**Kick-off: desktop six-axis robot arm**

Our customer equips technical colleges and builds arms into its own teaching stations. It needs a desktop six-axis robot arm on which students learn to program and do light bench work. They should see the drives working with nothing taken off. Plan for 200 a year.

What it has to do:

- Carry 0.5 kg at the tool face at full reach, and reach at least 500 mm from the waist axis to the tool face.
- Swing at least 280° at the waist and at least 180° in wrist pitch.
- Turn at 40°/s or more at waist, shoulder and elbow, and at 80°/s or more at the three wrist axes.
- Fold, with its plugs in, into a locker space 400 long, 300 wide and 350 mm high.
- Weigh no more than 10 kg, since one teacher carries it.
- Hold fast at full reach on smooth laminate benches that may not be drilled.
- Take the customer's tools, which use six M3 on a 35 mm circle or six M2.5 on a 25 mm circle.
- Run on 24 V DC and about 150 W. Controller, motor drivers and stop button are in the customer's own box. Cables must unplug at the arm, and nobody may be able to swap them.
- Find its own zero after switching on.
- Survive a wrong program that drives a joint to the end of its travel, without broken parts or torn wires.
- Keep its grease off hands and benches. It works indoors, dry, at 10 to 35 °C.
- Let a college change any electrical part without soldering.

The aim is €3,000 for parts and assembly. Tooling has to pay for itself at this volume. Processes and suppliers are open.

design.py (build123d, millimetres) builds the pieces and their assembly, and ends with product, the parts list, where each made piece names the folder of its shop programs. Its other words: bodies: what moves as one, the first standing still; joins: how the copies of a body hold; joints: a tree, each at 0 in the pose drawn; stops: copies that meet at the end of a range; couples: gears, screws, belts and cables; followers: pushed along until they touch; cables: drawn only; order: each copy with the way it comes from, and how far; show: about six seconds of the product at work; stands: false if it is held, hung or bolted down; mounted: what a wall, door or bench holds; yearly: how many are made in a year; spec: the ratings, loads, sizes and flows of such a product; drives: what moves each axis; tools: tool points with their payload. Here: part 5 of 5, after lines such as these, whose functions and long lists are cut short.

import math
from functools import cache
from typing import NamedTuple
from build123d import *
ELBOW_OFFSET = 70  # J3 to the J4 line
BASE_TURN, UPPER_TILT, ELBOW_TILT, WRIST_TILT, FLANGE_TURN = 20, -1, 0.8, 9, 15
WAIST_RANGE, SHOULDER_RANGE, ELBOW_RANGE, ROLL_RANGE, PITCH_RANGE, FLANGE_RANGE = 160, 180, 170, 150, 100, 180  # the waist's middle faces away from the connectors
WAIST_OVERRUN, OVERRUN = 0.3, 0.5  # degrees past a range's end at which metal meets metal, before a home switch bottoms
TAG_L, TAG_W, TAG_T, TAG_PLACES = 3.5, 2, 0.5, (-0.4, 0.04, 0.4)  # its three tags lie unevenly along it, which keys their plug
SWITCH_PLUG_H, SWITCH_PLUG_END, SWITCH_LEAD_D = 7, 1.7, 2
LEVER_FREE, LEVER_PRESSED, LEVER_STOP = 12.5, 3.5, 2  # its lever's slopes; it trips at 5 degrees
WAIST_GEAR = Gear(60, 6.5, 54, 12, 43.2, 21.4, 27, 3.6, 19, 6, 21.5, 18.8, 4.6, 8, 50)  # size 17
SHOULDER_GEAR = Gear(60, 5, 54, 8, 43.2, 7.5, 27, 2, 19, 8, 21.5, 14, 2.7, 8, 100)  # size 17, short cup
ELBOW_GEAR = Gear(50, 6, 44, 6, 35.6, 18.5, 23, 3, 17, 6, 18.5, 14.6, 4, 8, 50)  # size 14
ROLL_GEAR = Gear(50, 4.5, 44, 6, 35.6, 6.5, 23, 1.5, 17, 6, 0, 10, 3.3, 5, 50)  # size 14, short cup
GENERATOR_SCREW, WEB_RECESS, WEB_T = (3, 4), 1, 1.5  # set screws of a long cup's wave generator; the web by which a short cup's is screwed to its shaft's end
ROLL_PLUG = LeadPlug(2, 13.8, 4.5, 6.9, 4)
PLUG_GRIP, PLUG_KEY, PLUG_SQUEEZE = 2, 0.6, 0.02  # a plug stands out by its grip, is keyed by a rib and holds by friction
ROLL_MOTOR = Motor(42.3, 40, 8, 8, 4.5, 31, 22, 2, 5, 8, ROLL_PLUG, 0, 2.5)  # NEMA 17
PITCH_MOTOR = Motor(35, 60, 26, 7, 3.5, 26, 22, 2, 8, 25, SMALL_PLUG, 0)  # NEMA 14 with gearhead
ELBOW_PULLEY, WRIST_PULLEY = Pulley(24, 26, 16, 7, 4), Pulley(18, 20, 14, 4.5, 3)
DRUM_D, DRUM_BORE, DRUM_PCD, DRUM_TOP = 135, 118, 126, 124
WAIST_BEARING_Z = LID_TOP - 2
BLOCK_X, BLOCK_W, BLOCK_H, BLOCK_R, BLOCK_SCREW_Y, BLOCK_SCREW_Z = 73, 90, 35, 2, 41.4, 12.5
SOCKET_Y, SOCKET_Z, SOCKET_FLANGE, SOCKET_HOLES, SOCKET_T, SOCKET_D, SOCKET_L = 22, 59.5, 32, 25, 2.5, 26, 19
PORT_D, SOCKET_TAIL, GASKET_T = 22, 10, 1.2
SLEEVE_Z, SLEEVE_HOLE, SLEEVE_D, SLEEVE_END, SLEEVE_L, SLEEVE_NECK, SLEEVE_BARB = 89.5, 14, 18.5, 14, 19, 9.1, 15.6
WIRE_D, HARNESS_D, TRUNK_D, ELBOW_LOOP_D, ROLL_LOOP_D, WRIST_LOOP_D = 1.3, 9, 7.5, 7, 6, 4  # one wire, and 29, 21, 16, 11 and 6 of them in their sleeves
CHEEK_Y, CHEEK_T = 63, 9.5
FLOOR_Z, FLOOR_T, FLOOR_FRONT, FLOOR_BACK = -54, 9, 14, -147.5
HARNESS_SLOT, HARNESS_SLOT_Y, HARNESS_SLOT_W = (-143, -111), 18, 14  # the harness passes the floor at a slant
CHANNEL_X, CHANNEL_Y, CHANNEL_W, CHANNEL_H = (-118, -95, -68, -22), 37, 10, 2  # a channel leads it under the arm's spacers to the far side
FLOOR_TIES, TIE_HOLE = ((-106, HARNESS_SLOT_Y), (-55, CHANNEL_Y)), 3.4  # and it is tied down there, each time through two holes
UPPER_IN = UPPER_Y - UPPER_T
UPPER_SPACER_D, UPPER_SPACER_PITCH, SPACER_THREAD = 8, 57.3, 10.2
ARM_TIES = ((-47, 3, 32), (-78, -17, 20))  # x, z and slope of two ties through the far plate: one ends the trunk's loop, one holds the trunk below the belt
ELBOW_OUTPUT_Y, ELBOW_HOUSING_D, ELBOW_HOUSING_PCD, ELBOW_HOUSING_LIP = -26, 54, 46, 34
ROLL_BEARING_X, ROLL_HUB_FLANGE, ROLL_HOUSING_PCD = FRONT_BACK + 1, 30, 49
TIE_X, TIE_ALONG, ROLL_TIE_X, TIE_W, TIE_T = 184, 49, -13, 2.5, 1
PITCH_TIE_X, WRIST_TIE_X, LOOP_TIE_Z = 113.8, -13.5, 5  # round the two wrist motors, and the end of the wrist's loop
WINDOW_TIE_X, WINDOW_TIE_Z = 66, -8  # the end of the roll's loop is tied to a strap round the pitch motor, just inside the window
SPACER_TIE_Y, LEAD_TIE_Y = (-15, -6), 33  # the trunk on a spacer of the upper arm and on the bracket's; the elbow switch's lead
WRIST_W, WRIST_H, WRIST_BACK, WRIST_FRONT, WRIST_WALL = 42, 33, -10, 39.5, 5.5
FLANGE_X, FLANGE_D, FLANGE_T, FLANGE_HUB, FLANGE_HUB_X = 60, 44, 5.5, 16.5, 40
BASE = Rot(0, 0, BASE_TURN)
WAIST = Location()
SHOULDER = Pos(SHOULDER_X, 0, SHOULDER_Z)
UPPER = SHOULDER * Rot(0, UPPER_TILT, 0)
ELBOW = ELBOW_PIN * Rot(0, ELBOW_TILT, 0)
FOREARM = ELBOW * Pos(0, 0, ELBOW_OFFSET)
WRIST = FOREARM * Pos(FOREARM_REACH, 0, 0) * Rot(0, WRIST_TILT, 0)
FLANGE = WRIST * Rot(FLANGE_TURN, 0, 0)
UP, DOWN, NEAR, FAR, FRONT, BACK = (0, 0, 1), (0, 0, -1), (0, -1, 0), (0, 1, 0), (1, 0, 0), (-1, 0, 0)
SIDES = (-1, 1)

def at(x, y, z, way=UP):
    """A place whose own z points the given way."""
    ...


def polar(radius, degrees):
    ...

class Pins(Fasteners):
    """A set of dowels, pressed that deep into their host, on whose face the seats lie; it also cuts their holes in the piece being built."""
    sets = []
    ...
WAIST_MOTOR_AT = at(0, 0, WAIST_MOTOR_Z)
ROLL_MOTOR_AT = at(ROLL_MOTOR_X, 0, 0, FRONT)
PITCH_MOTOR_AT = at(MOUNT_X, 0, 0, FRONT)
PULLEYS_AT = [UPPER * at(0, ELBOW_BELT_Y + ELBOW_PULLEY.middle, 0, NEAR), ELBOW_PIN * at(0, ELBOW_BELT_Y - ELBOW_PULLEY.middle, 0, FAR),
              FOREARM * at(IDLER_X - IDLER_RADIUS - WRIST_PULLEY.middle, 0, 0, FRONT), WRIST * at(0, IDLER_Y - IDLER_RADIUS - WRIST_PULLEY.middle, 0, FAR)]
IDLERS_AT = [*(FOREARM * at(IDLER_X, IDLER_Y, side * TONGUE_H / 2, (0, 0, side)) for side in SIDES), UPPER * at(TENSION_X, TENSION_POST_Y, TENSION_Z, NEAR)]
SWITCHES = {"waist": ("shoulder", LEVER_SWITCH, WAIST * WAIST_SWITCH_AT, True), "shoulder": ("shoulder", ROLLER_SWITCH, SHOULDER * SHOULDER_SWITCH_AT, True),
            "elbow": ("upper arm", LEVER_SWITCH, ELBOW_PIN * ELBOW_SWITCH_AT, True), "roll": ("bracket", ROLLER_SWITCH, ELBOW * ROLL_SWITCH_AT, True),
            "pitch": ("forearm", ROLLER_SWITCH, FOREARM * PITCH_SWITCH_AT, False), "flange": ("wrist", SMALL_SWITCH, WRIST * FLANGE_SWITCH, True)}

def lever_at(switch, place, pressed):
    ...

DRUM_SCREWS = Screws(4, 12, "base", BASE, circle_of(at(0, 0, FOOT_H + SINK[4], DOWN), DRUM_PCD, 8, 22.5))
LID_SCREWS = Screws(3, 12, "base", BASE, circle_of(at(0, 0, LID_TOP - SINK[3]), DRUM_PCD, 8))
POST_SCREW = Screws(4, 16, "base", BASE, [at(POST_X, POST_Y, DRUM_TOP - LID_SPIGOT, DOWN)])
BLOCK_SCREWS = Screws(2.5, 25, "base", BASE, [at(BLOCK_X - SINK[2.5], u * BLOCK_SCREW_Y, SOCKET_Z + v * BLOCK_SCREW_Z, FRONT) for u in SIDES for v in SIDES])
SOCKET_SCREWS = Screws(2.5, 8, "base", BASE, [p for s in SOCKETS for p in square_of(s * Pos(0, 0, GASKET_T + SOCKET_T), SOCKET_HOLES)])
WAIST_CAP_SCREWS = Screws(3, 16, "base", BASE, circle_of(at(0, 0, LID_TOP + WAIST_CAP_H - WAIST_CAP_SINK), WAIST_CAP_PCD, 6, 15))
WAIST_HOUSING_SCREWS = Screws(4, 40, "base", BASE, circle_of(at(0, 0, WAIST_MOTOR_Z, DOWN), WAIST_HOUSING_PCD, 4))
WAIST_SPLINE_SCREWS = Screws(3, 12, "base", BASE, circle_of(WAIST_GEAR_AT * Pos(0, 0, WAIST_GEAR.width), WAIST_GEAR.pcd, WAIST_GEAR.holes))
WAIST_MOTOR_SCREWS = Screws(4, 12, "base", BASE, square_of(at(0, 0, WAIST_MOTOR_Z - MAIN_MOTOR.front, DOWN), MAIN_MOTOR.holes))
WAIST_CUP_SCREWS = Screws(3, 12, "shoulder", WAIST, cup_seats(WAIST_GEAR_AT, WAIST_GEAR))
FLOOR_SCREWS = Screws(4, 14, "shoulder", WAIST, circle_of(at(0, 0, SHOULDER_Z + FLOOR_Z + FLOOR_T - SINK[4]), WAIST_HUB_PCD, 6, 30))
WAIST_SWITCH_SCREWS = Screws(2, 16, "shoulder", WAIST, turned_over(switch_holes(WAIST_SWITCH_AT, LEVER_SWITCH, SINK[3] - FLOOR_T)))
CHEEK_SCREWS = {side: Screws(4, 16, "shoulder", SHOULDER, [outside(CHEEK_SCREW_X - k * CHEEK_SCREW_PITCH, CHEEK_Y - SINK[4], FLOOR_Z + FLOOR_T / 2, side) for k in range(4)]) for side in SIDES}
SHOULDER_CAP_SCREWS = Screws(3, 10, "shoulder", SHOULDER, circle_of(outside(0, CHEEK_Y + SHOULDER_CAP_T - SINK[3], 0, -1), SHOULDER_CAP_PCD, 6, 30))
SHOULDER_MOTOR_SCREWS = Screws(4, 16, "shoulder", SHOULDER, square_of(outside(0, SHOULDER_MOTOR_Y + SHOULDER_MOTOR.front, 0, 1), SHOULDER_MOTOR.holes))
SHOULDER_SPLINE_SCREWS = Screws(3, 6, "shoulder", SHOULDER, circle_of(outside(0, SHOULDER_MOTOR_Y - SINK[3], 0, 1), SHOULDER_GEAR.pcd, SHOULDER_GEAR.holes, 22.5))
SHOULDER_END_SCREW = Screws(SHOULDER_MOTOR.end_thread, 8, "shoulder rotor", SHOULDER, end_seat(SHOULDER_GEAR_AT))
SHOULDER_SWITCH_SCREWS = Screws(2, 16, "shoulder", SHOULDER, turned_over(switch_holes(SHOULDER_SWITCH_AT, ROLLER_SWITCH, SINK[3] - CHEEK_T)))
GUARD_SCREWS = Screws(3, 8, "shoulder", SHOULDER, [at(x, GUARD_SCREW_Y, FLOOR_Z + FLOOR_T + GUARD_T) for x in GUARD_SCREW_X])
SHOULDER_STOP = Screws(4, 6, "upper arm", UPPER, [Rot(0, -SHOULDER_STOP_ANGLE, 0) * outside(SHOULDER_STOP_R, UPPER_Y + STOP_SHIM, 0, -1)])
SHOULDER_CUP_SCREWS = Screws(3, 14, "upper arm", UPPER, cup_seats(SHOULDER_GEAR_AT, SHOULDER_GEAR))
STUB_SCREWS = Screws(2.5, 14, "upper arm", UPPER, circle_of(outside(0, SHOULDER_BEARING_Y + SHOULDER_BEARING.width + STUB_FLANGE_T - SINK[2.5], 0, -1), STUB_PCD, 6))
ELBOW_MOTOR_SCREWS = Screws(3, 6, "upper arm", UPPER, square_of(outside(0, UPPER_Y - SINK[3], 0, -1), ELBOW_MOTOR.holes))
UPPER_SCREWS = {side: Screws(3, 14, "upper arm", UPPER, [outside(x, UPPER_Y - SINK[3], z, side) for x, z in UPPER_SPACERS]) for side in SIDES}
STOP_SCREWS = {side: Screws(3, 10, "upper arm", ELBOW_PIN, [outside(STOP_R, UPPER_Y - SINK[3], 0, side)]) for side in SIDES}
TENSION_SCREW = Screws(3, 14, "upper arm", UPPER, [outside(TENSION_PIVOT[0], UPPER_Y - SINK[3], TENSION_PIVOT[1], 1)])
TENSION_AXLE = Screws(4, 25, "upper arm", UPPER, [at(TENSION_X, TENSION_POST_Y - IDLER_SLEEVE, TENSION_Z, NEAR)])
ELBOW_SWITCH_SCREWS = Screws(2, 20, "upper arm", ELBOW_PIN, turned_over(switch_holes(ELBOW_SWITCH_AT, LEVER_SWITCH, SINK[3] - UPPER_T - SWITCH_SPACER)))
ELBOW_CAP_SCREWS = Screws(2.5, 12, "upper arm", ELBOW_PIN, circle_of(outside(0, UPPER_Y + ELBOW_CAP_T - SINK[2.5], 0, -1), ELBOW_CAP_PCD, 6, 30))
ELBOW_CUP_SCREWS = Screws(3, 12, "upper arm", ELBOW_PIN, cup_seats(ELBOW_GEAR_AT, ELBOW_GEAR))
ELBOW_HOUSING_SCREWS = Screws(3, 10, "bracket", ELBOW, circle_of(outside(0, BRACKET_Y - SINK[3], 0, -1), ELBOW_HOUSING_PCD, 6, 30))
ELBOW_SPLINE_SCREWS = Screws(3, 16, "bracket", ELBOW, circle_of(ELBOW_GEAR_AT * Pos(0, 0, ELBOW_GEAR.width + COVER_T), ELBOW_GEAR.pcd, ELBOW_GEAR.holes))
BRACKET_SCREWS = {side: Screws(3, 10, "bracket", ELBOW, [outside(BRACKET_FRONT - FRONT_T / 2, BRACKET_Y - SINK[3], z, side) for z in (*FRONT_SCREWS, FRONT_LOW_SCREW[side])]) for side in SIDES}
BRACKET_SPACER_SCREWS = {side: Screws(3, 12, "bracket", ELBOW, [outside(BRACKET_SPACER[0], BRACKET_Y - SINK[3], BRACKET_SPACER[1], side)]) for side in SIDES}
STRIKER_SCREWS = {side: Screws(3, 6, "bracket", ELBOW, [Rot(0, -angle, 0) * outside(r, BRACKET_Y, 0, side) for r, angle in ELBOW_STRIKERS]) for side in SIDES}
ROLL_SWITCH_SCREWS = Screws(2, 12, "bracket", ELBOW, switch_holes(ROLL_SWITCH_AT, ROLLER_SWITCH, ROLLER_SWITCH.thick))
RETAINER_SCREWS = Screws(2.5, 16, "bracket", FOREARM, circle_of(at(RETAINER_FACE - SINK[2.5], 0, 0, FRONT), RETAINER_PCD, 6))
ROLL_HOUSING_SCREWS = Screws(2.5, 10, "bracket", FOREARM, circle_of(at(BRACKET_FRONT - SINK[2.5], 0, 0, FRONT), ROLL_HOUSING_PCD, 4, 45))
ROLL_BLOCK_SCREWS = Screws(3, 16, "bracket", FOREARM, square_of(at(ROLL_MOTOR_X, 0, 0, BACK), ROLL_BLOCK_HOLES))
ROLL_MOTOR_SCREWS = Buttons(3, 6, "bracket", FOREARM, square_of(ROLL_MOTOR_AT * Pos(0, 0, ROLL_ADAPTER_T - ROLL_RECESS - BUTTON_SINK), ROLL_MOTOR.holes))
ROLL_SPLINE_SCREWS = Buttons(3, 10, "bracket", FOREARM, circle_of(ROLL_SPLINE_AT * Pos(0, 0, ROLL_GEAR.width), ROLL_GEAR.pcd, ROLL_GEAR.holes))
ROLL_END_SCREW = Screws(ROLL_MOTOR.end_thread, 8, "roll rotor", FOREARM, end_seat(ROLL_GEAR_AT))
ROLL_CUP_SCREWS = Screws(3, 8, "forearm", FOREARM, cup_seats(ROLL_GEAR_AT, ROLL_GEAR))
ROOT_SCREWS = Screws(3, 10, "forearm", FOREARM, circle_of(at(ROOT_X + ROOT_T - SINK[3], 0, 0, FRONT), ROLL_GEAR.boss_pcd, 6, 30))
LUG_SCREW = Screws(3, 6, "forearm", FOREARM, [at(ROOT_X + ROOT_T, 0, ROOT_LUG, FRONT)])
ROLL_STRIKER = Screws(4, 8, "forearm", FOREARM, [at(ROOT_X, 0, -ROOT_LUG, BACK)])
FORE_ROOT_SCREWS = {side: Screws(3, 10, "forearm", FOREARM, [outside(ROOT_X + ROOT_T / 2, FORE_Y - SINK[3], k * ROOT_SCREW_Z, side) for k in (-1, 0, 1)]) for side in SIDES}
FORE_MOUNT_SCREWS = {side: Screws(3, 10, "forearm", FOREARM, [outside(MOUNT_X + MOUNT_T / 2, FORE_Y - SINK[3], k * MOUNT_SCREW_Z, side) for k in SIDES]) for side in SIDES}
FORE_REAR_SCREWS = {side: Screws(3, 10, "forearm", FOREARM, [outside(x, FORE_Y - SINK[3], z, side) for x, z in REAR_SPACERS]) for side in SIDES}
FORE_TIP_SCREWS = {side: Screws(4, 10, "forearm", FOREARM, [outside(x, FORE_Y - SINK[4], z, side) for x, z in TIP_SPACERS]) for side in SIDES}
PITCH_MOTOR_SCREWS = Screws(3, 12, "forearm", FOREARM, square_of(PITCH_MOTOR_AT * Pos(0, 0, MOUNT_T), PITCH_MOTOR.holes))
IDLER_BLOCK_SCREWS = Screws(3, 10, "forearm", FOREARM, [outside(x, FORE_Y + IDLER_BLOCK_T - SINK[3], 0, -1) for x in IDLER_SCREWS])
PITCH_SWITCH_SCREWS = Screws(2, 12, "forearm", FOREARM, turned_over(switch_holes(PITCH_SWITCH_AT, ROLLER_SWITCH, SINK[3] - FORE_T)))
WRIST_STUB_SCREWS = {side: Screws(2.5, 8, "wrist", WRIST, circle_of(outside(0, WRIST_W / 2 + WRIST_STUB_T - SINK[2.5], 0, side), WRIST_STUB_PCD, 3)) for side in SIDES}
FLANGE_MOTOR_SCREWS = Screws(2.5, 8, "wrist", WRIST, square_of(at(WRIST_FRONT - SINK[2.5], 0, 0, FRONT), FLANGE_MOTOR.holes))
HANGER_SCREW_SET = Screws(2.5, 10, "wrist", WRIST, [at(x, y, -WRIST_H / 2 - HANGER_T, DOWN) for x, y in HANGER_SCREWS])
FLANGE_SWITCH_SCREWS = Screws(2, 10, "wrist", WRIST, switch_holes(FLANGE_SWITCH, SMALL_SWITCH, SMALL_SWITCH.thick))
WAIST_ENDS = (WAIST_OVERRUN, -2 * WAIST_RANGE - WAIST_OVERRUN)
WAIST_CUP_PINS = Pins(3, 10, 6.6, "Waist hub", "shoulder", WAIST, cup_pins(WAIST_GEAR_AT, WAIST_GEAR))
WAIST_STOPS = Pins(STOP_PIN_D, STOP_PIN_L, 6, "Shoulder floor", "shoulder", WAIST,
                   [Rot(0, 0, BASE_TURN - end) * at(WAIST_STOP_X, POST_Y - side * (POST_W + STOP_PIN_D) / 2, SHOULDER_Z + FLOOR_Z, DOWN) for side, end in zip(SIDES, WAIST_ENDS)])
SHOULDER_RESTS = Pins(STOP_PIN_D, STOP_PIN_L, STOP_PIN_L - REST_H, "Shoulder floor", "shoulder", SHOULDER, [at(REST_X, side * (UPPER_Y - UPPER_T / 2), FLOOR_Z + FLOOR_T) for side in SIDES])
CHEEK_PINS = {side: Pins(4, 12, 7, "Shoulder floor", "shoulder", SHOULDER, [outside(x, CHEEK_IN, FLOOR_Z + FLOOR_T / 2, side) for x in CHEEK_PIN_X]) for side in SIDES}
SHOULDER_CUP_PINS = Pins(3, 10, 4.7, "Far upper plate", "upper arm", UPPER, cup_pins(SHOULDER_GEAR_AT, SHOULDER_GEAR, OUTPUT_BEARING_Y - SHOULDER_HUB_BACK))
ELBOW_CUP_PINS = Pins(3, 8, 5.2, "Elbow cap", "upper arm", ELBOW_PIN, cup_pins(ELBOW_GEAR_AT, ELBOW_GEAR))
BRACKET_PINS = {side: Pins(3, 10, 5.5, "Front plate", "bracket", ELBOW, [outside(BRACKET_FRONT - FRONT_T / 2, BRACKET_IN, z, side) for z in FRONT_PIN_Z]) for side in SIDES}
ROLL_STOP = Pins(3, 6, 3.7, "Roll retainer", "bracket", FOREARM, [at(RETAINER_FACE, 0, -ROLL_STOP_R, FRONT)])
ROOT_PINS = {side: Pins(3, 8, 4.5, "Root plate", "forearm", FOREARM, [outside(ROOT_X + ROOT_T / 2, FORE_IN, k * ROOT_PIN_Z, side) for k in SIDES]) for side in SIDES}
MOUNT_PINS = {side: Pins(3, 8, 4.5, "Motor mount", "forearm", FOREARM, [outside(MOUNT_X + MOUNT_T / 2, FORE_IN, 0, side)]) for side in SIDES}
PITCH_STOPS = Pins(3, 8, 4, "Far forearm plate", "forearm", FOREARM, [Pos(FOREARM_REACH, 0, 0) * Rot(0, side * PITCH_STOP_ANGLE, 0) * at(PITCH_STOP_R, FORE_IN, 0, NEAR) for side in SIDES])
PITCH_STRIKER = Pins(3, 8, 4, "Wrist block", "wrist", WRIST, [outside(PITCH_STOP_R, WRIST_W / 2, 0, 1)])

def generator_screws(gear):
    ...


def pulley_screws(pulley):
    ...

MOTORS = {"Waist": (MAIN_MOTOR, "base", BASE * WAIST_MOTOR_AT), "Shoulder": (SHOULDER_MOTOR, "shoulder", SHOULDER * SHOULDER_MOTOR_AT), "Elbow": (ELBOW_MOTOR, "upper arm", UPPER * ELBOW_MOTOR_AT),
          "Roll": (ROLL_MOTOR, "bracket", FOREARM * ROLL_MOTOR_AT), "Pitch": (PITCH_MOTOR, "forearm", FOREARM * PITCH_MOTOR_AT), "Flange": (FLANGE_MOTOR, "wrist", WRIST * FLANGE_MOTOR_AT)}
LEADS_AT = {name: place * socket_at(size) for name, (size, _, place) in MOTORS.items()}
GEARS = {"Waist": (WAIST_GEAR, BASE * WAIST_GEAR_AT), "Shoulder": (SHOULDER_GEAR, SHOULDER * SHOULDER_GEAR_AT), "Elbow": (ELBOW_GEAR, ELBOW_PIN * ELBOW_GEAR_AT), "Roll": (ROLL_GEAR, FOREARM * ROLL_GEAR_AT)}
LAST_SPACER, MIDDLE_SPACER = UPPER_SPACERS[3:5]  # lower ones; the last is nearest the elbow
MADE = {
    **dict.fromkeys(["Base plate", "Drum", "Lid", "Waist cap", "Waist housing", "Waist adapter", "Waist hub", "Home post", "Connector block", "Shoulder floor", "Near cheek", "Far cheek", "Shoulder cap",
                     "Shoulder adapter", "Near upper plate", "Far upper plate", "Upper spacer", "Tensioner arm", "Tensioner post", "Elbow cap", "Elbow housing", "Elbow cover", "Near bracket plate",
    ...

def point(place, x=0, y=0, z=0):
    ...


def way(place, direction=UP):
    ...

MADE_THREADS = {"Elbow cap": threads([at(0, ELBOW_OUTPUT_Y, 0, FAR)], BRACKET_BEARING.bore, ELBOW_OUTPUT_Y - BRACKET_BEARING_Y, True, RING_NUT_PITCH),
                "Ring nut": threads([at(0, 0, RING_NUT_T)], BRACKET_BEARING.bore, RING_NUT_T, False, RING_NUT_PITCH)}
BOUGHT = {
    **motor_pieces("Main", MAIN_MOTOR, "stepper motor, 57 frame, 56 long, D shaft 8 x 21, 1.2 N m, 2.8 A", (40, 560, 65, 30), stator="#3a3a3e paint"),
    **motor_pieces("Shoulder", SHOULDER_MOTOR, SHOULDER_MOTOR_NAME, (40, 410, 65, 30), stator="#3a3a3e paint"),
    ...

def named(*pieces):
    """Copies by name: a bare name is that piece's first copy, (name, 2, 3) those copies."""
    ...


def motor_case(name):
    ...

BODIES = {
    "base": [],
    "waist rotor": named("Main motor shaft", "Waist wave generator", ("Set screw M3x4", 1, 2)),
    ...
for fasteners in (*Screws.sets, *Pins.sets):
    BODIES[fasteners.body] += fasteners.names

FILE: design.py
LEADS = dict(zip(MOTORS, named(("Large motor plug", 1, 2, 3), "Roll motor plug", ("Small motor plug", 1, 2))))
for name, plug in LEADS.items():
    BODIES[MOTORS[name][1]].append(plug)
SWITCH_PLUGS = dict(zip(SWITCHES, named(("Switch plug", *range(1, 6)), "Small switch plug")))
for axis, plug in SWITCH_PLUGS.items():
    BODIES[SWITCHES[axis][0]].append(plug)
CASES = dict(zip(SWITCHES, named("Lever switch", "Roller switch", ("Lever switch", 2), ("Roller switch", 2, 3), "Small switch")))
BLADES = {axis: case.replace("-", " blade-") for axis, case in CASES.items()}
STRIKERS = dict(zip(SWITCHES, [*named("Home post", "Far upper plate", "Far bracket plate"), *ROLL_STRIKER.names, *named("Switch hanger", "Cam screw")]))
BODIES |= {f"{axis} switch": [blade] for axis, blade in BLADES.items()}


def hinge(name, on, moves, place, axis=UP, span=None, **more):
    return {"name": name, "type": "hinge", "on": on, "moves": moves, "at": point(place), "axis": way(place, axis), **({"range": span} if span else {}), **more}


UNFOLDED = {"elbow": 30}  # folded, the wrist lies just over the shoulder
ROLL_ENDS, PITCH_ENDS = ([side * (span + OVERRUN) - pose for side in SIDES] for span, pose in ((ROLL_RANGE, 0), (PITCH_RANGE, WRIST_TILT)))
JOINTS = [
    hinge("waist", "base", "shoulder", at(0, 0, WAIST_BEARING_Z), UP, sorted(WAIST_ENDS)),
    hinge("shoulder", "shoulder", "upper arm", SHOULDER, FAR, [-OVERRUN, SHOULDER_RANGE + OVERRUN], after={"elbow": ELBOW_RANGE}),
    hinge("elbow", "upper arm", "bracket", ELBOW, NEAR, [-OVERRUN, ELBOW_RANGE]),
    hinge("roll", "bracket", "forearm", FOREARM * Pos(ROLL_BEARING_X, 0, 0), FRONT, ROLL_ENDS, after=UNFOLDED),
    hinge("pitch", "forearm", "wrist", WRIST, FAR, PITCH_ENDS, after=UNFOLDED),
    hinge("flange", "wrist", "flange", FLANGE * Pos(WRIST_FRONT, 0, 0), FRONT, [-FLANGE_RANGE, FLANGE_RANGE]),
    hinge("waist rotor", "base", "waist rotor", WAIST_MOTOR_AT),
    hinge("shoulder rotor", "shoulder", "shoulder rotor", SHOULDER * Pos(0, CHEEK_Y, 0), FAR),
    hinge("elbow input", "upper arm", "elbow input", ELBOW, NEAR),
    hinge("elbow rotor", "upper arm", "elbow rotor", UPPER, NEAR),
    hinge("tensioner", "upper arm", "tensioner", IDLERS_AT[2]),
    hinge("roll rotor", "bracket", "roll rotor", FOREARM * ROLL_MOTOR_AT),
    hinge("pitch drive", "forearm", "pitch drive", FOREARM * PITCH_MOTOR_AT),
    hinge("lower idler", "forearm", "lower idler", IDLERS_AT[0]),
    hinge("upper idler", "forearm", "upper idler", IDLERS_AT[1]),
    *(hinge(f"{axis} switch", body, f"{axis} switch", lever_at(switch, place, pressed), UP, [slope - (LEVER_PRESSED if pressed else LEVER_FREE) for slope in (LEVER_STOP, LEVER_FREE)])
      for axis, (body, switch, place, pressed) in SWITCHES.items()),
]
STOPS = [
    *({"joint": "waist", "at": end, "between": [pin, "Home post-1"]} for end, pin in zip(WAIST_ENDS, WAIST_STOPS.names)),
    {"joint": "shoulder", "at": -OVERRUN, "between": ["Far upper plate-1", SHOULDER_RESTS.names[1]]},
    {"joint": "shoulder", "at": SHOULDER_RANGE + OVERRUN, "between": [*SHOULDER_STOP.names, "Near cheek-1"]},
    {"joint": "elbow", "at": -OVERRUN, "between": [STRIKER_SCREWS[1].names[1], "Elbow stop-2"]},
    *({"joint": "roll", "at": end, "between": ["Root plate-1", *ROLL_STOP.names]} for end in ROLL_ENDS),
    *({"joint": "pitch", "at": end, "between": [*PITCH_STRIKER.names, pin]} for end, pin in zip(PITCH_ENDS, PITCH_STOPS.names)),
]
FOLLOWERS = [{"joint": f"{axis} switch", "between": [BLADES[axis], STRIKERS[axis]], "toward": 1} for axis in SWITCHES]
COUPLES = [
    {"follows": "waist rotor", "drive": "waist", "ratio": -WAIST_GEAR.ratio, "between": named("Waist wave generator", "Waist flexspline"), "unit": True},
    {"follows": "shoulder rotor", "drive": "shoulder", "ratio": -SHOULDER_GEAR.ratio, "between": named("Shoulder wave generator", "Shoulder flexspline"), "unit": True},
    {"follows": "elbow input", "drive": "elbow", "ratio": ELBOW_GEAR.ratio + 1, "between": named("Elbow wave generator", "Elbow circular spline"), "unit": True},  # the cup is held
    {"follows": "elbow rotor", "drive": "elbow input", "between": named(("Elbow pulley", 1, 2)), "belt": "Elbow belt-1"},
    {"follows": "roll rotor", "drive": "roll", "ratio": -ROLL_GEAR.ratio, "between": named("Roll wave generator", "Roll flexspline"), "unit": True},
    {"follows": "pitch drive", "drive": "pitch", "ratio": 1, "between": named(("Wrist pulley", 1, 2)), "belt": "Wrist belt-1"},
]
# Rated: no more than the gear's rating, nor than a third of what the motor holds at its driver's current, through the gear at 70%.
# The drivers' currents make the motors stall at 30, 50, 31, 10, 1.5 and 1.1 N m, under what the gears bear for a moment and what their cups' screws and dowels hold.
# The pitch's belt follows its gearhead and is good for about 1.7 N m on 18 teeth, so that motor is set to stall at the axis's peak, before the belt can jump; it is rated at two thirds of that.
DRIVES = [
    {"joint": "waist", "by": named("Main motor stator", "Main motor shaft"), "rated": 8, "peak": 20, "speed": 60},
    {"joint": "shoulder", "by": named("Shoulder motor stator", "Shoulder motor shaft"), "rated": 16, "peak": 37, "speed": 45},
    {"joint": "elbow", "by": named("Elbow motor stator", "Elbow motor shaft"), "rated": 5.4, "peak": 18, "speed": 60},
    {"joint": "roll", "by": named("Roll motor stator", "Roll motor shaft"), "rated": 2, "peak": 7, "speed": 90},
    {"joint": "pitch", "by": named("Pitch motor front", "Pitch motor shaft"), "rated": 1, "peak": 1.5, "speed": 90},
    {"joint": "flange", "by": named("Flange motor front", "Flange motor shaft"), "rated": 0.35, "peak": 0.8, "speed": 120},
]
JOINS = [[*named(*pair), "press"] for pair in (
    ("Output bearing outer", "Far cheek"), ("Cap bearing outer", "Elbow cap"), ("Cap bearing inner", "Elbow shaft"), ("Elbow bearing outer", "Far upper plate"),
    ("Bracket bearing outer", "Near bracket plate"), ("Bracket bearing inner", "Elbow cap"), ("Wrist bearing outer", "Near forearm plate"), (("Wrist bearing outer", 2), "Far forearm plate"),
    ("Output bearing inner", "Shoulder hub"), ("Waist seal", "Waist cap"), ("Roll seal", "Roll retainer"), ("Cover bearing outer", "Elbow cover"), ("Cover bearing inner", "Elbow shaft"))]
JOINS += [[*named("Pilot ring", "Shoulder motor front"), "glue"]]  # retaining compound
JOINS += [[pin, *named(pins.host), "press"] for pins in Pins.sets for pin in pins.names]
JOINS += [[plug, cap, "press"] for plug, cap in zip(LEADS.values(), named("Main motor rear", "Shoulder motor rear", "Elbow motor front", "Roll motor rear", "Pitch motor rear", "Flange motor rear"))]
JOINS += [[plug, case, "press"] for plug, case in zip(SWITCH_PLUGS.values(), CASES.values())]
JOINS += [[*named(*pair), "snap"] for pair in (("Elbow circlip", "Elbow shaft"), ("Wrist circlip", "Driven stub"), (("Wrist circlip", 2), "Idle stub"), ("Harness sleeve", "Drum"))]
JOINS += [[*named(*pair), "tie"] for pair in (("Forearm tie", "Far forearm plate"), ("Bracket tie", "Far bracket plate"), ("Floor tie", "Shoulder floor"), (("Floor tie", 2), "Shoulder floor"),
                                              ("Arm tie", "Far upper plate"), (("Arm tie", 2), "Far upper plate"),
                                              ("Spacer tie", ("Upper spacer", 5)), (("Spacer tie", 2), "Bracket spacer"), ("Lead tie", ("Upper spacer", 5)),
                                              ("Roll motor tie", "Roll motor stator"), ("Strap tie", "Pitch motor stator"), ("Pitch motor tie", "Pitch motor front"),
                                              ("Wrist tie", "Flange motor stator"))]  # the window tie is captive on the strap tie, and the loop tie on the wrist tie


# ---------------------------------------------------------------- order of assembly
def put(*pieces, on=None, travel=60, frame=WAIST, **more):
    """One step: the pieces come from the way `on`, in that frame."""
    names = [copy for p in pieces for copy in ([p] if isinstance(p, str) and p[0] == "@" else named(p))]
    return {"put": names, **({"from": way(frame, on), "travel": travel} if on else {}), **more}


def screw_in(*sets):
    return [{"put": s.names, "from": way(s.frame * s.seats[0]), "travel": s.length + 12} for s in sets]


def press_in(*sets):
    return [{"put": s.names, "from": way(s.frame * s.seats[0]), "travel": s.length} for s in sets]


def group(name, *steps):
    return {"group": name, "steps": list(steps)}


def bearing(name, k=1):
    return (f"{name} bearing outer", k), (f"{name} bearing inner", k)


def switch_on(axis, on, frame=WAIST):
    return {"put": [CASES[axis], BLADES[axis]], "from": way(frame, on), "travel": 60}


def whole_motor(name):
    return *motor_case(name), f"{name} motor shaft"


def plug_in(name):
    return {"put": [LEADS[name]], "from": way(LEADS_AT[name]), "travel": MOTORS[name][0].plug.length}


def plug_on(axis, frame=WAIST, *moves):
    """A switch's plug comes off its tags, and then leaves the link by those moves."""
    return {"put": [SWITCH_PLUGS[axis]], "path": [way(SWITCHES[axis][2], (0, -TAG_L - 1, 0)), *(way(frame, move) for move in moves)]}


def generator_on(name, first, on, travel=60):
    size, place = GEARS[name]
    screws = (put(("Set screw M{}x{}".format(*GENERATOR_SCREW), first + i), on=UP, frame=place * s, travel=8) for i, s in enumerate(generator_screws(size)))
    return put(f"{name} wave generator", on=on, travel=travel), *screws


def pulley_on(name, k, size, place, first, travel=40, on=UP):
    return put((f"{name} pulley", k), on=on, frame=place, travel=travel), *(put((f"Set screw M{size.screw}x{size.screw}", first + i), on=UP, frame=place * s, travel=6) for i, s in enumerate(pulley_screws(size)))


# Every screw goes in with medium thread locker, which also shuts the tapped holes that reach a gear's grease; the gears' screws are class 12.9, at 2 N m in steel and 1.5 in aluminium.
# In each strain wave gear the round cup is first meshed with the spline, in plain view, and the wave generator goes in last, turned slowly on its shaft.
ORDER = [
    group("waist motor", put(*whole_motor("Main")), put("Large O-ring", on=UP), put("Waist adapter", on=UP), *screw_in(WAIST_MOTOR_SCREWS), *generator_on("Waist", 1, UP), plug_in("Waist")),
    group("waist hub", put("Waist hub"), *press_in(WAIST_CUP_PINS), put("Waist flexspline", on=DOWN), put("Waist clamp ring", on=DOWN), *screw_in(WAIST_CUP_SCREWS)),
    group("waist cap", put("Waist cap"), put("Waist seal", on=UP)),
    group("waist", put("Lid"), put("Home post", on=UP), *screw_in(POST_SCREW), put(*bearing("Waist"), on=UP), put("@waist cap", on=UP), *screw_in(WAIST_CAP_SCREWS), put("@waist hub", on=DOWN),
          put("Waist housing", on=DOWN), put("Waist circular spline", on=DOWN), *screw_in(WAIST_SPLINE_SCREWS), put("@waist motor", on=DOWN), *screw_in(WAIST_HOUSING_SCREWS)),

    group("floor", put("Shoulder floor"), *press_in(WAIST_STOPS, SHOULDER_RESTS, *CHEEK_PINS.values()), switch_on("waist", DOWN), *screw_in(WAIST_SWITCH_SCREWS), put(("Nut M2", 7, 8), on=DOWN)),
    group("shoulder spline", put("Shoulder adapter"), put("Shoulder circular spline", on=NEAR), *screw_in(SHOULDER_SPLINE_SCREWS)),
    group("shoulder motor", put(*whole_motor("Shoulder"), "Shoulder motor brake"), put("Pilot ring", on=NEAR), put(("Large O-ring", 2), on=NEAR), put("Shoulder wave generator", on=NEAR), *screw_in(SHOULDER_END_SCREW)),
    group("far cheek", put("Far cheek"), put(*bearing("Output"), on=NEAR), switch_on("shoulder", NEAR), *screw_in(SHOULDER_SWITCH_SCREWS), put(("Nut M2", 1, 2), on=NEAR)),
    group("roll motor", put(*whole_motor("Roll")), put("Small O-ring", on=FRONT, frame=FOREARM), put("Roll adapter", on=FRONT, frame=FOREARM), *screw_in(ROLL_MOTOR_SCREWS),
          put("Roll wave generator", on=FRONT, frame=FOREARM), *screw_in(ROLL_END_SCREW)),
    group("retainer", put("Roll retainer"), put("Roll seal", on=FRONT, frame=FOREARM), *press_in(ROLL_STOP)),
    group("roll", put("Front plate"), *press_in(*BRACKET_PINS.values()), put("Roll housing", on=BACK, frame=FOREARM), *screw_in(ROLL_HOUSING_SCREWS), put(*bearing("Roll"), on=FRONT, frame=FOREARM),
          put("@retainer", on=FRONT, frame=FOREARM), *screw_in(RETAINER_SCREWS), put("Roll hub", on=BACK, frame=FOREARM), put("Roll flexspline", on=BACK, frame=FOREARM),
          put(("Small clamp ring", 2), on=BACK, frame=FOREARM), *screw_in(ROLL_CUP_SCREWS), put("Roll circular spline", on=BACK, frame=FOREARM), *screw_in(ROLL_SPLINE_SCREWS),
          put("@roll motor", on=BACK, frame=FOREARM), *screw_in(ROLL_BLOCK_SCREWS), put(("Nut M2", 9, 10), on=BACK, frame=FOREARM), switch_on("roll", FRONT, FOREARM), *screw_in(ROLL_SWITCH_SCREWS)),
    group("bracket", put("Near bracket plate"), put(*bearing("Bracket"), on=FAR), put("Elbow housing", on=FAR), *screw_in(ELBOW_HOUSING_SCREWS), *screw_in(STRIKER_SCREWS[-1]),
          put("@roll", on=FAR, travel=90), *screw_in(BRACKET_SCREWS[-1]), put("Bracket spacer", on=FAR, travel=90), *screw_in(BRACKET_SPACER_SCREWS[-1])),
    group("cover", put("Elbow cover"), put(*bearing("Cover"), on=FAR)),
    group("elbow input", put("Elbow shaft"), *pulley_on("Elbow", 2, ELBOW_PULLEY, PULLEYS_AT[1], 3, 100, DOWN), put("@cover", on=NEAR, travel=90), *generator_on("Elbow", 3, NEAR, travel=80)),
    group("elbow cap", put("Elbow cap"), *press_in(ELBOW_CUP_PINS)),
    group("elbow motor", put(*whole_motor("Elbow")), *pulley_on("Elbow", 1, ELBOW_PULLEY, PULLEYS_AT[0], 1, on=DOWN), plug_in("Elbow")),
    group("far upper plate", put("Far upper plate"), put(*bearing("Elbow"), on=NEAR), *press_in(SHOULDER_CUP_PINS), put("Shoulder hub", on=FAR), put("Shoulder flexspline", on=FAR),
          put("Shoulder clamp ring", on=FAR), *screw_in(SHOULDER_CUP_SCREWS), put(("Elbow stop", 2), on=NEAR), *screw_in(STOP_SCREWS[1]), put(("Switch spacer", 1, 2), on=NEAR),
          switch_on("elbow", NEAR), *screw_in(ELBOW_SWITCH_SCREWS), put(("Nut M2", 3, 4), on=NEAR)),
    group("tensioner", put("Tensioner arm"), put("Tensioner post", on=NEAR), put(("Idler wheel", 3), ("Idler sleeve", 3), on=NEAR), *screw_in(TENSION_AXLE)),
    group("upper arm", put("Near upper plate"), put("Stop shim", on=NEAR), put("Elbow stop", on=FAR), *screw_in(SHOULDER_STOP, STOP_SCREWS[-1]), put("@elbow cap", on=NEAR), *screw_in(ELBOW_CAP_SCREWS),
          put("Elbow cap ring", on=FAR), put("@bracket", on=FAR), put("Ring nut", on=FAR, travel=90),
          put("Elbow flexspline", on=FAR, travel=90), put("Small clamp ring", on=FAR, travel=90), *screw_in(ELBOW_CUP_SCREWS), put("Elbow circular spline", on=FAR),
          put("@elbow input", on=FAR, travel=110), *screw_in(ELBOW_SPLINE_SCREWS), put(*bearing("Cap"), on=NEAR), put("@elbow motor", on=FAR), put("Elbow belt", in_place="wound"),
          *screw_in(ELBOW_MOTOR_SCREWS), put(("Upper spacer", *range(1, 7)), on=FAR, travel=100), *screw_in(UPPER_SCREWS[-1]), put("Far bracket plate", on=FAR),
          *screw_in(BRACKET_SCREWS[1], BRACKET_SPACER_SCREWS[1], STRIKER_SCREWS[1]), put("Wave washer", on=FAR), put(*bearing("Shaft"), on=FAR), put("Elbow shaft ring", on=FAR),
          put("@far upper plate", on=FAR), *screw_in(UPPER_SCREWS[1]), put("Elbow circlip", on=FAR, travel=12), put("@tensioner", on=UP, frame=UPPER), *screw_in(TENSION_SCREW)),
    group("near cheek", put("Near cheek"), put(*bearing("Shoulder"), on=NEAR)),
    group("root", put("Root plate"), *press_in(*ROOT_PINS.values()), *screw_in(ROLL_STRIKER, LUG_SCREW)),
    group("far forearm plate", put("Far forearm plate"), put(*bearing("Wrist", 2), on=FAR), *press_in(PITCH_STOPS), switch_on("pitch", NEAR), *screw_in(PITCH_SWITCH_SCREWS),
          put(("Nut M2", 5, 6), on=NEAR), put(("Forearm spacer", 1, 2), ("Tip spacer", 1, 2), on=NEAR), *screw_in(FORE_REAR_SCREWS[1], FORE_TIP_SCREWS[1])),
    group("motor mount", put("Motor mount"), *press_in(*MOUNT_PINS.values())),
    group("pitch drive", put(*whole_motor("Pitch")), put("@motor mount", on=FRONT, frame=FOREARM), *screw_in(PITCH_MOTOR_SCREWS), *pulley_on("Wrist", 1, WRIST_PULLEY, PULLEYS_AT[2], 1)),
    group("wrist", put("Wrist block"), *press_in(PITCH_STRIKER), put(*whole_motor("Flange"), on=BACK, frame=WRIST, travel=80), *screw_in(FLANGE_MOTOR_SCREWS), put("Driven stub", on=NEAR),
          put("Idle stub", on=FAR), *screw_in(*WRIST_STUB_SCREWS.values()), put("Switch hanger", on=DOWN, frame=WRIST), *screw_in(HANGER_SCREW_SET), switch_on("flange", FRONT, WRIST),
          *screw_in(FLANGE_SWITCH_SCREWS), plug_in("Flange")),
    group("idlers", put("Idler block"), put("Idler axle", on=UP, frame=FOREARM), *(put(("Idler wheel", k), ("Idler sleeve", k), on=UP, frame=IDLERS_AT[k - 1]) for k in (1, 2)),
          put(("E-clip", 1, 2), on=BACK, frame=FOREARM, travel=20)),
    group("tool flange", put("Tool flange"), put("Cam shim", on=DOWN, frame=FLANGE, travel=8), put("Cam screw", on=DOWN, frame=FLANGE, travel=12)),
    group("near forearm plate", put("Near forearm plate"), put(*bearing("Wrist"), on=NEAR)),
    put("Base plate"), put("Drum", on=UP), *screw_in(DRUM_SCREWS), *(put(("Foot shell", k), ("Foot cup", k), on=DOWN) for k in range(1, 5)), put(("Knob", 1, 2, 3, 4), on=UP, travel=100),
    put("Connector block", on=FRONT, frame=BASE), *screw_in(BLOCK_SCREWS), put(("Dust cap", 1, 2), on=FRONT, frame=BASE), put("Socket", "Signal socket", on=FRONT, frame=BASE), *screw_in(SOCKET_SCREWS),
    put("Harness sleeve", on=FRONT, frame=BASE), put("@waist", on=UP, travel=120), *screw_in(LID_SCREWS), put("Waist ring", on=UP), put("@floor", on=UP), *screw_in(FLOOR_SCREWS),
    put("@far cheek", on=FAR), *screw_in(CHEEK_SCREWS[1]), put("@upper arm", on=NEAR, travel=130), put("Shoulder ring", on=NEAR), put("@near cheek", on=NEAR), *screw_in(CHEEK_SCREWS[-1]),
    put("Shoulder stub", on=NEAR), *screw_in(STUB_SCREWS), put("Shoulder cap", on=NEAR), *screw_in(SHOULDER_CAP_SCREWS),
    put("@shoulder spline", on=FAR), put("@shoulder motor", on=FAR), *screw_in(SHOULDER_MOTOR_SCREWS), put("Cable guard", on=FRONT, travel=90), *screw_in(GUARD_SCREWS),
    put("Roll ring", on=FRONT, frame=FOREARM), put("@root", on=FRONT, frame=FOREARM), *screw_in(ROOT_SCREWS), put("@far forearm plate", on=FAR, travel=100), *screw_in(FORE_ROOT_SCREWS[1]),
    put("@pitch drive", on=NEAR, travel=90), *screw_in(FORE_MOUNT_SCREWS[1]), put("@wrist", on=NEAR, travel=100), put(("Wrist circlip", 2), on=FAR, travel=12), put("@near forearm plate", on=NEAR),
    *screw_in(FORE_ROOT_SCREWS[-1], FORE_MOUNT_SCREWS[-1], FORE_REAR_SCREWS[-1], FORE_TIP_SCREWS[-1]), put("Wrist circlip", on=NEAR, travel=30),
    *pulley_on("Wrist", 2, WRIST_PULLEY, PULLEYS_AT[3], 3, on=DOWN), put("Wrist belt", in_place="threaded"), put("@idlers", on=NEAR), *screw_in(IDLER_BLOCK_SCREWS),
    put("@tool flange", on=FRONT, frame=FLANGE), put("Set screw M4x5", on=NEAR, frame=FLANGE, travel=12), *(plug_in(name) for name in ("Shoulder", "Roll", "Pitch")),
    plug_on("waist"), plug_on("shoulder", SHOULDER, (0, 0, -8), (0, 70, 0)), plug_on("elbow", UPPER, (0, 0, -80)), plug_on("roll", ELBOW, (0, 0, -6), (20, 0, 0), (0, 0, -70)),
    plug_on("pitch", FOREARM, (-22, 0, 0), (0, 0, 60)), plug_on("flange"),
    put(("Floor tie", 1, 2), ("Arm tie", 1, 2), ("Spacer tie", 1, 2), "Lead tie", "Bracket tie", "Roll motor tie", "Strap tie", "Pitch motor tie", "Forearm tie", "Wrist tie", in_place="tied"),
    put("Window tie", "Loop tie", in_place="tied"),
    *(put(plug, f"{plug} boot", on=FRONT, frame=BASE) for plug in ("Plug", "Signal plug")),
]


# ---------------------------------------------------------------- wiring
CARRIERS = {"base": BASE, "shoulder": SHOULDER, "upper arm": UPPER, "bracket": ELBOW, "forearm": FOREARM, "wrist": WRIST}


def cable(d, *runs, finish="black rubber"):
    """A cable that curves through points; each run is a link and the points that it carries, in that link's frame."""
    spots = [(body, Vector(point(CARRIERS[body], *p))) for body, *points in runs for p in points]
    steps = [b[1] - a[1] for a, b in zip(spots, spots[1:])]
    ways = [(a * b.length**2 + b * a.length**2).normalized() for a, b in zip(steps, steps[1:])]
    first, last = (2 * ways[k].dot(steps[k]) / steps[k].length**2 * steps[k] - ways[k] for k in (0, -1))
    return {"d": d, "finish": finish, "through": [[body, [round(v, 3) for v in p], [round(v, 3) for v in w]] for (body, p), w in zip(spots, [first, *ways, last])]}


def tag(axis, end=0):
    """Where a home switch's lead leaves the channel of its plug, at one end or in the middle, in the frame of its link."""
    body, switch, place, _ = SWITCHES[axis]
    return point(CARRIERS[body].inverse() * place, end * (switch.tags[-1] + SWITCH_PLUG_END), SWITCH_LEAD_D / 2 * (1 + (not end)) - switch.below - SWITCH_PLUG_H, switch.thick / 2)


def lead(name, across=0):
    """Where a motor's lead enters its plug, in the frame of its link."""
    return point(CARRIERS[MOTORS[name][1]].inverse() * LEADS_AT[name], across, 0, PLUG_GRIP)


def half_circle(start, end):
    """Points of a half circle that bulges backward between two places in the drum."""
    middle, arm = (Vector(start) + end) / 2, (Vector(start) - end) / 2
    out = arm.cross(Vector(BACK)).cross(arm).normalized() * arm.length
    return [tuple(middle + arm * c + out * n) for c, n in (polar(1, angle) for angle in range(0, 181, 20))]


def shoulder_loop(*angles):
    """Points of the trunk's turn beside the guard, with the arm folded."""
    return [(SHOULDER_LOOP_X + x, CHANNEL_Y, CHANNEL_Z + SHOULDER_LOOP_R + z) for x, z in (polar(SHOULDER_LOOP_R, angle) for angle in angles)]


CHANNEL_Z, ARM_TIE_Y = FLOOR_Z + FLOOR_T - CHANNEL_H + HARNESS_D / 2 + 0.1, UPPER_IN - TRUNK_D / 2 - 0.1
SHOULDER_LOOP_X, SHOULDER_LOOP_R, ARM_HOLDS = -29.5, 25.5, [(x, ARM_TIE_Y, z) for x, z, _ in ARM_TIES]
# Where the harness forks, each in the frame of its link
SLEEVE_FORK, SLOT_FORK, FLOOR_FORK, CHEEK_FORK = (DRUM_BORE / 2 + 2, 0, SLEEVE_Z), (-137, HARNESS_SLOT_Y, -55), (*FLOOR_TIES[1], CHANNEL_Z), (-40.5, 42.5, -39.5)
SWITCH_FORK, MOTOR_FORK, ELBOW_FORK, BRACKET_FORK = (-85.5, 37.5, -19.5), (-114.5, 6, -24), (-7.5, 2, 33), (-3.5, 26, 41)
FOREARM_FORK, TIE_FORK, WRIST_FORK = (98, 21, -23), (165, 20, -16), (WRIST_TIE_X, 18.2, LOOP_TIE_Z + 2)
SOCKET_BACK, LEAD_COLOURS = BLOCK_X - SOCKET_TAIL, ("#b8405a", "red", "#e8641c", "yellow")
OVER_SPACER, ELBOW_WRAP = LAST_SPACER[1] + (UPPER_SPACER_D + ELBOW_LOOP_D) / 2 + 0.1, (ELBOW_HOUSING_D + ELBOW_LOOP_D) / 2 + 3
WINDOW_HOLD = (WINDOW_TIE_X, (PITCH_MOTOR.side + ROLL_LOOP_D) / 2 + 2 * TIE_T + 0.25, WINDOW_TIE_Z)
LEAD_Z, ROLL_LEAD_Y = LAST_SPACER[1] + (UPPER_SPACER_D + SWITCH_LEAD_D) / 2 + 0.1, (ROLL_MOTOR.side + WIRE_D) / 2 + 0.05

# The controller, with its fused 24 V 15 A supply, six chopper drivers and the stop button that cuts their rail, is a box of its own.
# Socket-1 carries the motor rail, 24 V chopped, on 5 A contacts: four wires a motor, 0.35 mm2 for the three large ones and 0.14 mm2 for the rest. The drivers are set to:
#   driver 1, 2 A: waist motor, by its lead in the drum         driver 2, 1.6 A: shoulder motor, by the harness and the cheek branch
#   driver 3, 2 A: elbow motor, by the trunk and its branch      driver 4, 1 A: roll motor, by the trunk and four loose wires
#   driver 5, 0.45 A: pitch motor, by the trunk and its branch   driver 6, 0.67 A: flange motor, by the wrist loop
# Signal socket-1, which is keyed otherwise, carries the signal rail, 24 V 0.1 A: inputs 1 to 6 and their common, to the six normally closed home switches along the same harness.
# The harness is crimped and tried on the bench. Its contacts pass the sleeve and the cheek's hole bare, and then click into their housings; nothing is soldered.
# The last two contacts of Socket-1 feed the shoulder's power-off brake straight from the motor rail, by the two free ways of that motor's plug.
# There are no encoders or fans, and no brake at the elbow: without current the folded arm lies on its rests, and a stretched forearm may sink onto the elbow's stop.
# The roll's switch lies at mid-range: to home, the roll runs to its stop at a third of its current, and comes back to the switch from that side.
# Free length between the holds on each side of a joint, and what the ends of its range ask: waist 385 for 290, shoulder 124 for 117, elbow 194 for 182, roll 219 for 194, pitch 100 for 88.
CABLES = [
    *(cable(d, ("base", *half_circle((SOCKET_BACK, side * SOCKET_Y, SOCKET_Z), SLEEVE_FORK))) for side, d in zip(SIDES, (6, 4))),  # from the sockets to the sleeve
    cable(4, ("base", (SOCKET_BACK, -SOCKET_Y, 56), (50, -24, 56), (35, -36, 61), (17, -47, 71), (-4, -50, 78), (-25, -43, 78), (-38, -33, 70), (-42, -30.5, 57), (-37, -36, 45), (-25, -45, 41), (-12, -47, 41),
              (-3, -41, 41), lead("Waist"))),  # long enough to be plugged in with the lid beside the drum
    cable(HARNESS_D, ("base", SLEEVE_FORK, (76, 0, SLEEVE_Z), (91, 1, 89), (106, 7, 87), (122, 34, 77), (111, 63, 65), (78, 78, 56), (38, 80, 61), (-8, 90, 80), (-48, 86, 97), (-68, 66, 118),
                      (-65, 47, 138)),
          ("shoulder", SLOT_FORK, (-119.5, HARNESS_SLOT_Y, -44), *((x, y, CHANNEL_Z) for x, y in (FLOOR_TIES[0], (-98.5, 19), (-70.5, 33.5), (-63, 36))), FLOOR_FORK)),  # the waist's loop
    cable(5, ("shoulder", FLOOR_FORK, CHEEK_FORK, (-35, 52, -38.5), (-33, 62.5, -39.5), (-30, 76, -47), (-18, 91, -54), (-5, 104, -48), lead("Shoulder"))),

    cable(SWITCH_LEAD_D, ("shoulder", CHEEK_FORK, (-35.5, 46, -42), (-30, 50, -52.5), tag("shoulder", -1))),
    cable(SWITCH_LEAD_D, ("shoulder", SLOT_FORK, (-145, 13, -58), (-151, 3, -58), (-151, -6, -57.5), (-146, -11.5, -57.2), tag("waist", -1))),
    # The shoulder's loop stands between the guard and the far plate, out of the elbow motor's sweep, and opens as the arm rises; the trunk then crosses under the elbow's belt to the near side.
    cable(TRUNK_D, ("shoulder", FLOOR_FORK, (-42, CHANNEL_Y, CHANNEL_Z), *shoulder_loop(-90, -60, -35, -10)),
          ("upper arm", *shoulder_loop(55, 80, 105), ARM_HOLDS[0], (-57, ARM_TIE_Y, -4), ARM_HOLDS[1], SWITCH_FORK, (-104, 30.5, -24), MOTOR_FORK)),
    cable(ELBOW_LOOP_D, ("upper arm", MOTOR_FORK, (MIDDLE_SPACER[0], SPACER_TIE_Y[0], OVER_SPACER), (-147, -27.5, -28), (LAST_SPACER[0], -22, 2 * LAST_SPACER[1] - OVER_SPACER), (-196, -21, -37)),
          ("bracket", *((x, y, z) for y, angle in ((-20, 260), (-19, 225), (-17.5, 190), (-14, 150)) for x, z in [polar(ELBOW_WRAP, angle)]), (-14, SPACER_TIE_Y[1], 30), ELBOW_FORK, (-3.5, 18.5, 37),
           BRACKET_FORK)),  # its turn round the gear's housing opens under the elbow
    cable(ROLL_LOOP_D, ("bracket", BRACKET_FORK, (-1, 30.2, 47), (4.5, 34, 58), (8.5, 38.5, 65.5), (12, 52, 75), (13, 74, 79)),
          ("forearm", (23, 98, 3), (53, 109, 2), (73, 88, 9), (73, 60, 15.5), (69, 43, 13.5), (66, 24.5, -0.5), WINDOW_HOLD, (68.5, 22.5, -15.5), (73.5, 22.5, -21.3), (85, 22, -25), FOREARM_FORK)),
    cable(4, ("upper arm", MOTOR_FORK, (-108, -8.5, -20.5), (-93.5, -14.5, -16), (-76.5, -10.5, -7.5), (-52, 1.5, -1.5), lead("Elbow"))),
    cable(SWITCH_LEAD_D, ("upper arm", SWITCH_FORK, (-105.5, 35, -24.5), (MIDDLE_SPACER[0], LEAD_TIE_Y, LEAD_Z), (-156, 38.5, -24), (-171, 37.5, -17), (-174, 35.5, -4), tag("elbow", -1))),
    cable(SWITCH_LEAD_D, ("bracket", ELBOW_FORK, (3, 7, 31), (10, 7, 23), (16, 7.5, 15), (24, 8, 11.5), tag("roll", 1))),
    *(cable(WIRE_D, ("bracket", BRACKET_FORK, (-4 + k / 2, 26, 52), (-6 + k, 23.5, 63.5 + 1.4 * k), (ROLL_TIE_X, ROLL_LEAD_Y, ELBOW_OFFSET + 1.6 * k),
                     *((x, y, ELBOW_OFFSET + k * ROLL_PLUG.pitch) for x, y in ((-18.5, 24), (-23, 30), (-28.5, 34.5), (-34.5, 32.5))), lead("Roll", k * ROLL_PLUG.pitch)),
            finish=f"{colour} plastic") for k, colour in zip((-1.5, -0.5, 0.5, 1.5), LEAD_COLOURS)),
    # The pitch motor's lead forks off beyond the window's tie, so that no drag of the roll's loop reaches its plug.
    cable(3, ("forearm", FOREARM_FORK, (88.5, 19.5, -22), (78.5, 15.5, -19), (WINDOW_TIE_X, 17, -17.5), (51.5, 19, -17), (48, 18, -15), (45, 14.5, -8.5), (48, 11.5, -2.5), lead("Pitch"))),
    cable(5, ("forearm", FOREARM_FORK, (PITCH_TIE_X, 21, -22.4), (138, 22, -22), TIE_FORK)),
    cable(WRIST_LOOP_D, ("forearm", TIE_FORK, (175, 22, -18), (TIE_X, 23, -23), (192, 21, -32), (202, 18.5, -41), (215, 17, -44), (226, 17, -39), (230.5, 17.5, -28)),
          ("wrist", (-12.5, 18.5, -16.5), (-13.5, 18.2, -4), WRIST_FORK)),  # the wrist's loop
    cable(SWITCH_LEAD_D, ("forearm", TIE_FORK, (174, 19, -10), (182, 20, -2), (191, 22, 0), tag("pitch"))),
    cable(2.5, ("wrist", WRIST_FORK, (-16, 17, 13.5), (-20, 10, 18), (-22, 0, 17.5), (-24, -11, 17), (-26, -17.5, 10), (-28, -17, -3.5), (-30, -18, -15.5), (-33, -13, -23), (-37, -5, -23), lead("Flange"))),
    cable(SWITCH_LEAD_D, ("wrist", WRIST_FORK, (-13, 17.5, 14), (-13.5, 10, 18.5), (-15, 0, 17), (-17, -10, 17), (-17, -17, 11), (-16.5, -17, -4), (-14, -16, -15), (-5, -16, -19), (14, -16, -18),
                          (29, -17, -21), (38, -15.5, -25.5), tag("flange", -1))),
]

product = {
    "name": "Desktop six-axis robot arm",
    "yearly": 200,
    "pieces": {**{name: {"folder": name.lower().replace(" ", "_"), **made, **({"threads": MADE_THREADS[name]} if name in MADE_THREADS else {})} for name, made in MADE.items()}, **BOUGHT},
    "bodies": BODIES,
    "joins": JOINS,
    "joints": JOINTS,
    "stops": STOPS,
    "couples": COUPLES,
    "followers": FOLLOWERS,
    "drives": DRIVES,
    "tools": [{"on": "Tool flange-1", "at": point(FLANGE, FLANGE_X), "payload_kg": 0.5}],
    "cables": CABLES,
    "order": ORDER,
    "stands": False,
    "mounted": named(("Foot cup", 1, 2, 3, 4)),  # the cups suck fast to the bench
    "show": [
        {"move": {"waist": -50, "shoulder": 85, "elbow": 70}, "seconds": 2},
        {"move": {"waist": -110, "shoulder": 130, "elbow": 85, "pitch": 36}, "seconds": 1.5},
        {"move": {"waist": -160, "shoulder": 95, "elbow": 80, "roll": 90, "pitch": -40, "flange": 90}, "seconds": 1.5},
        {"move": {"waist": -210, "shoulder": 130, "elbow": 85, "roll": 0, "pitch": 36, "flange": 180}, "seconds": 1.5},
        {"move": {"waist": 0, "shoulder": 0, "elbow": 0, "pitch": 0, "flange": 0}, "seconds": 3.5},
    ],
    "spec": {"grams": 9600, "volts": 24, "watts": 150},
}
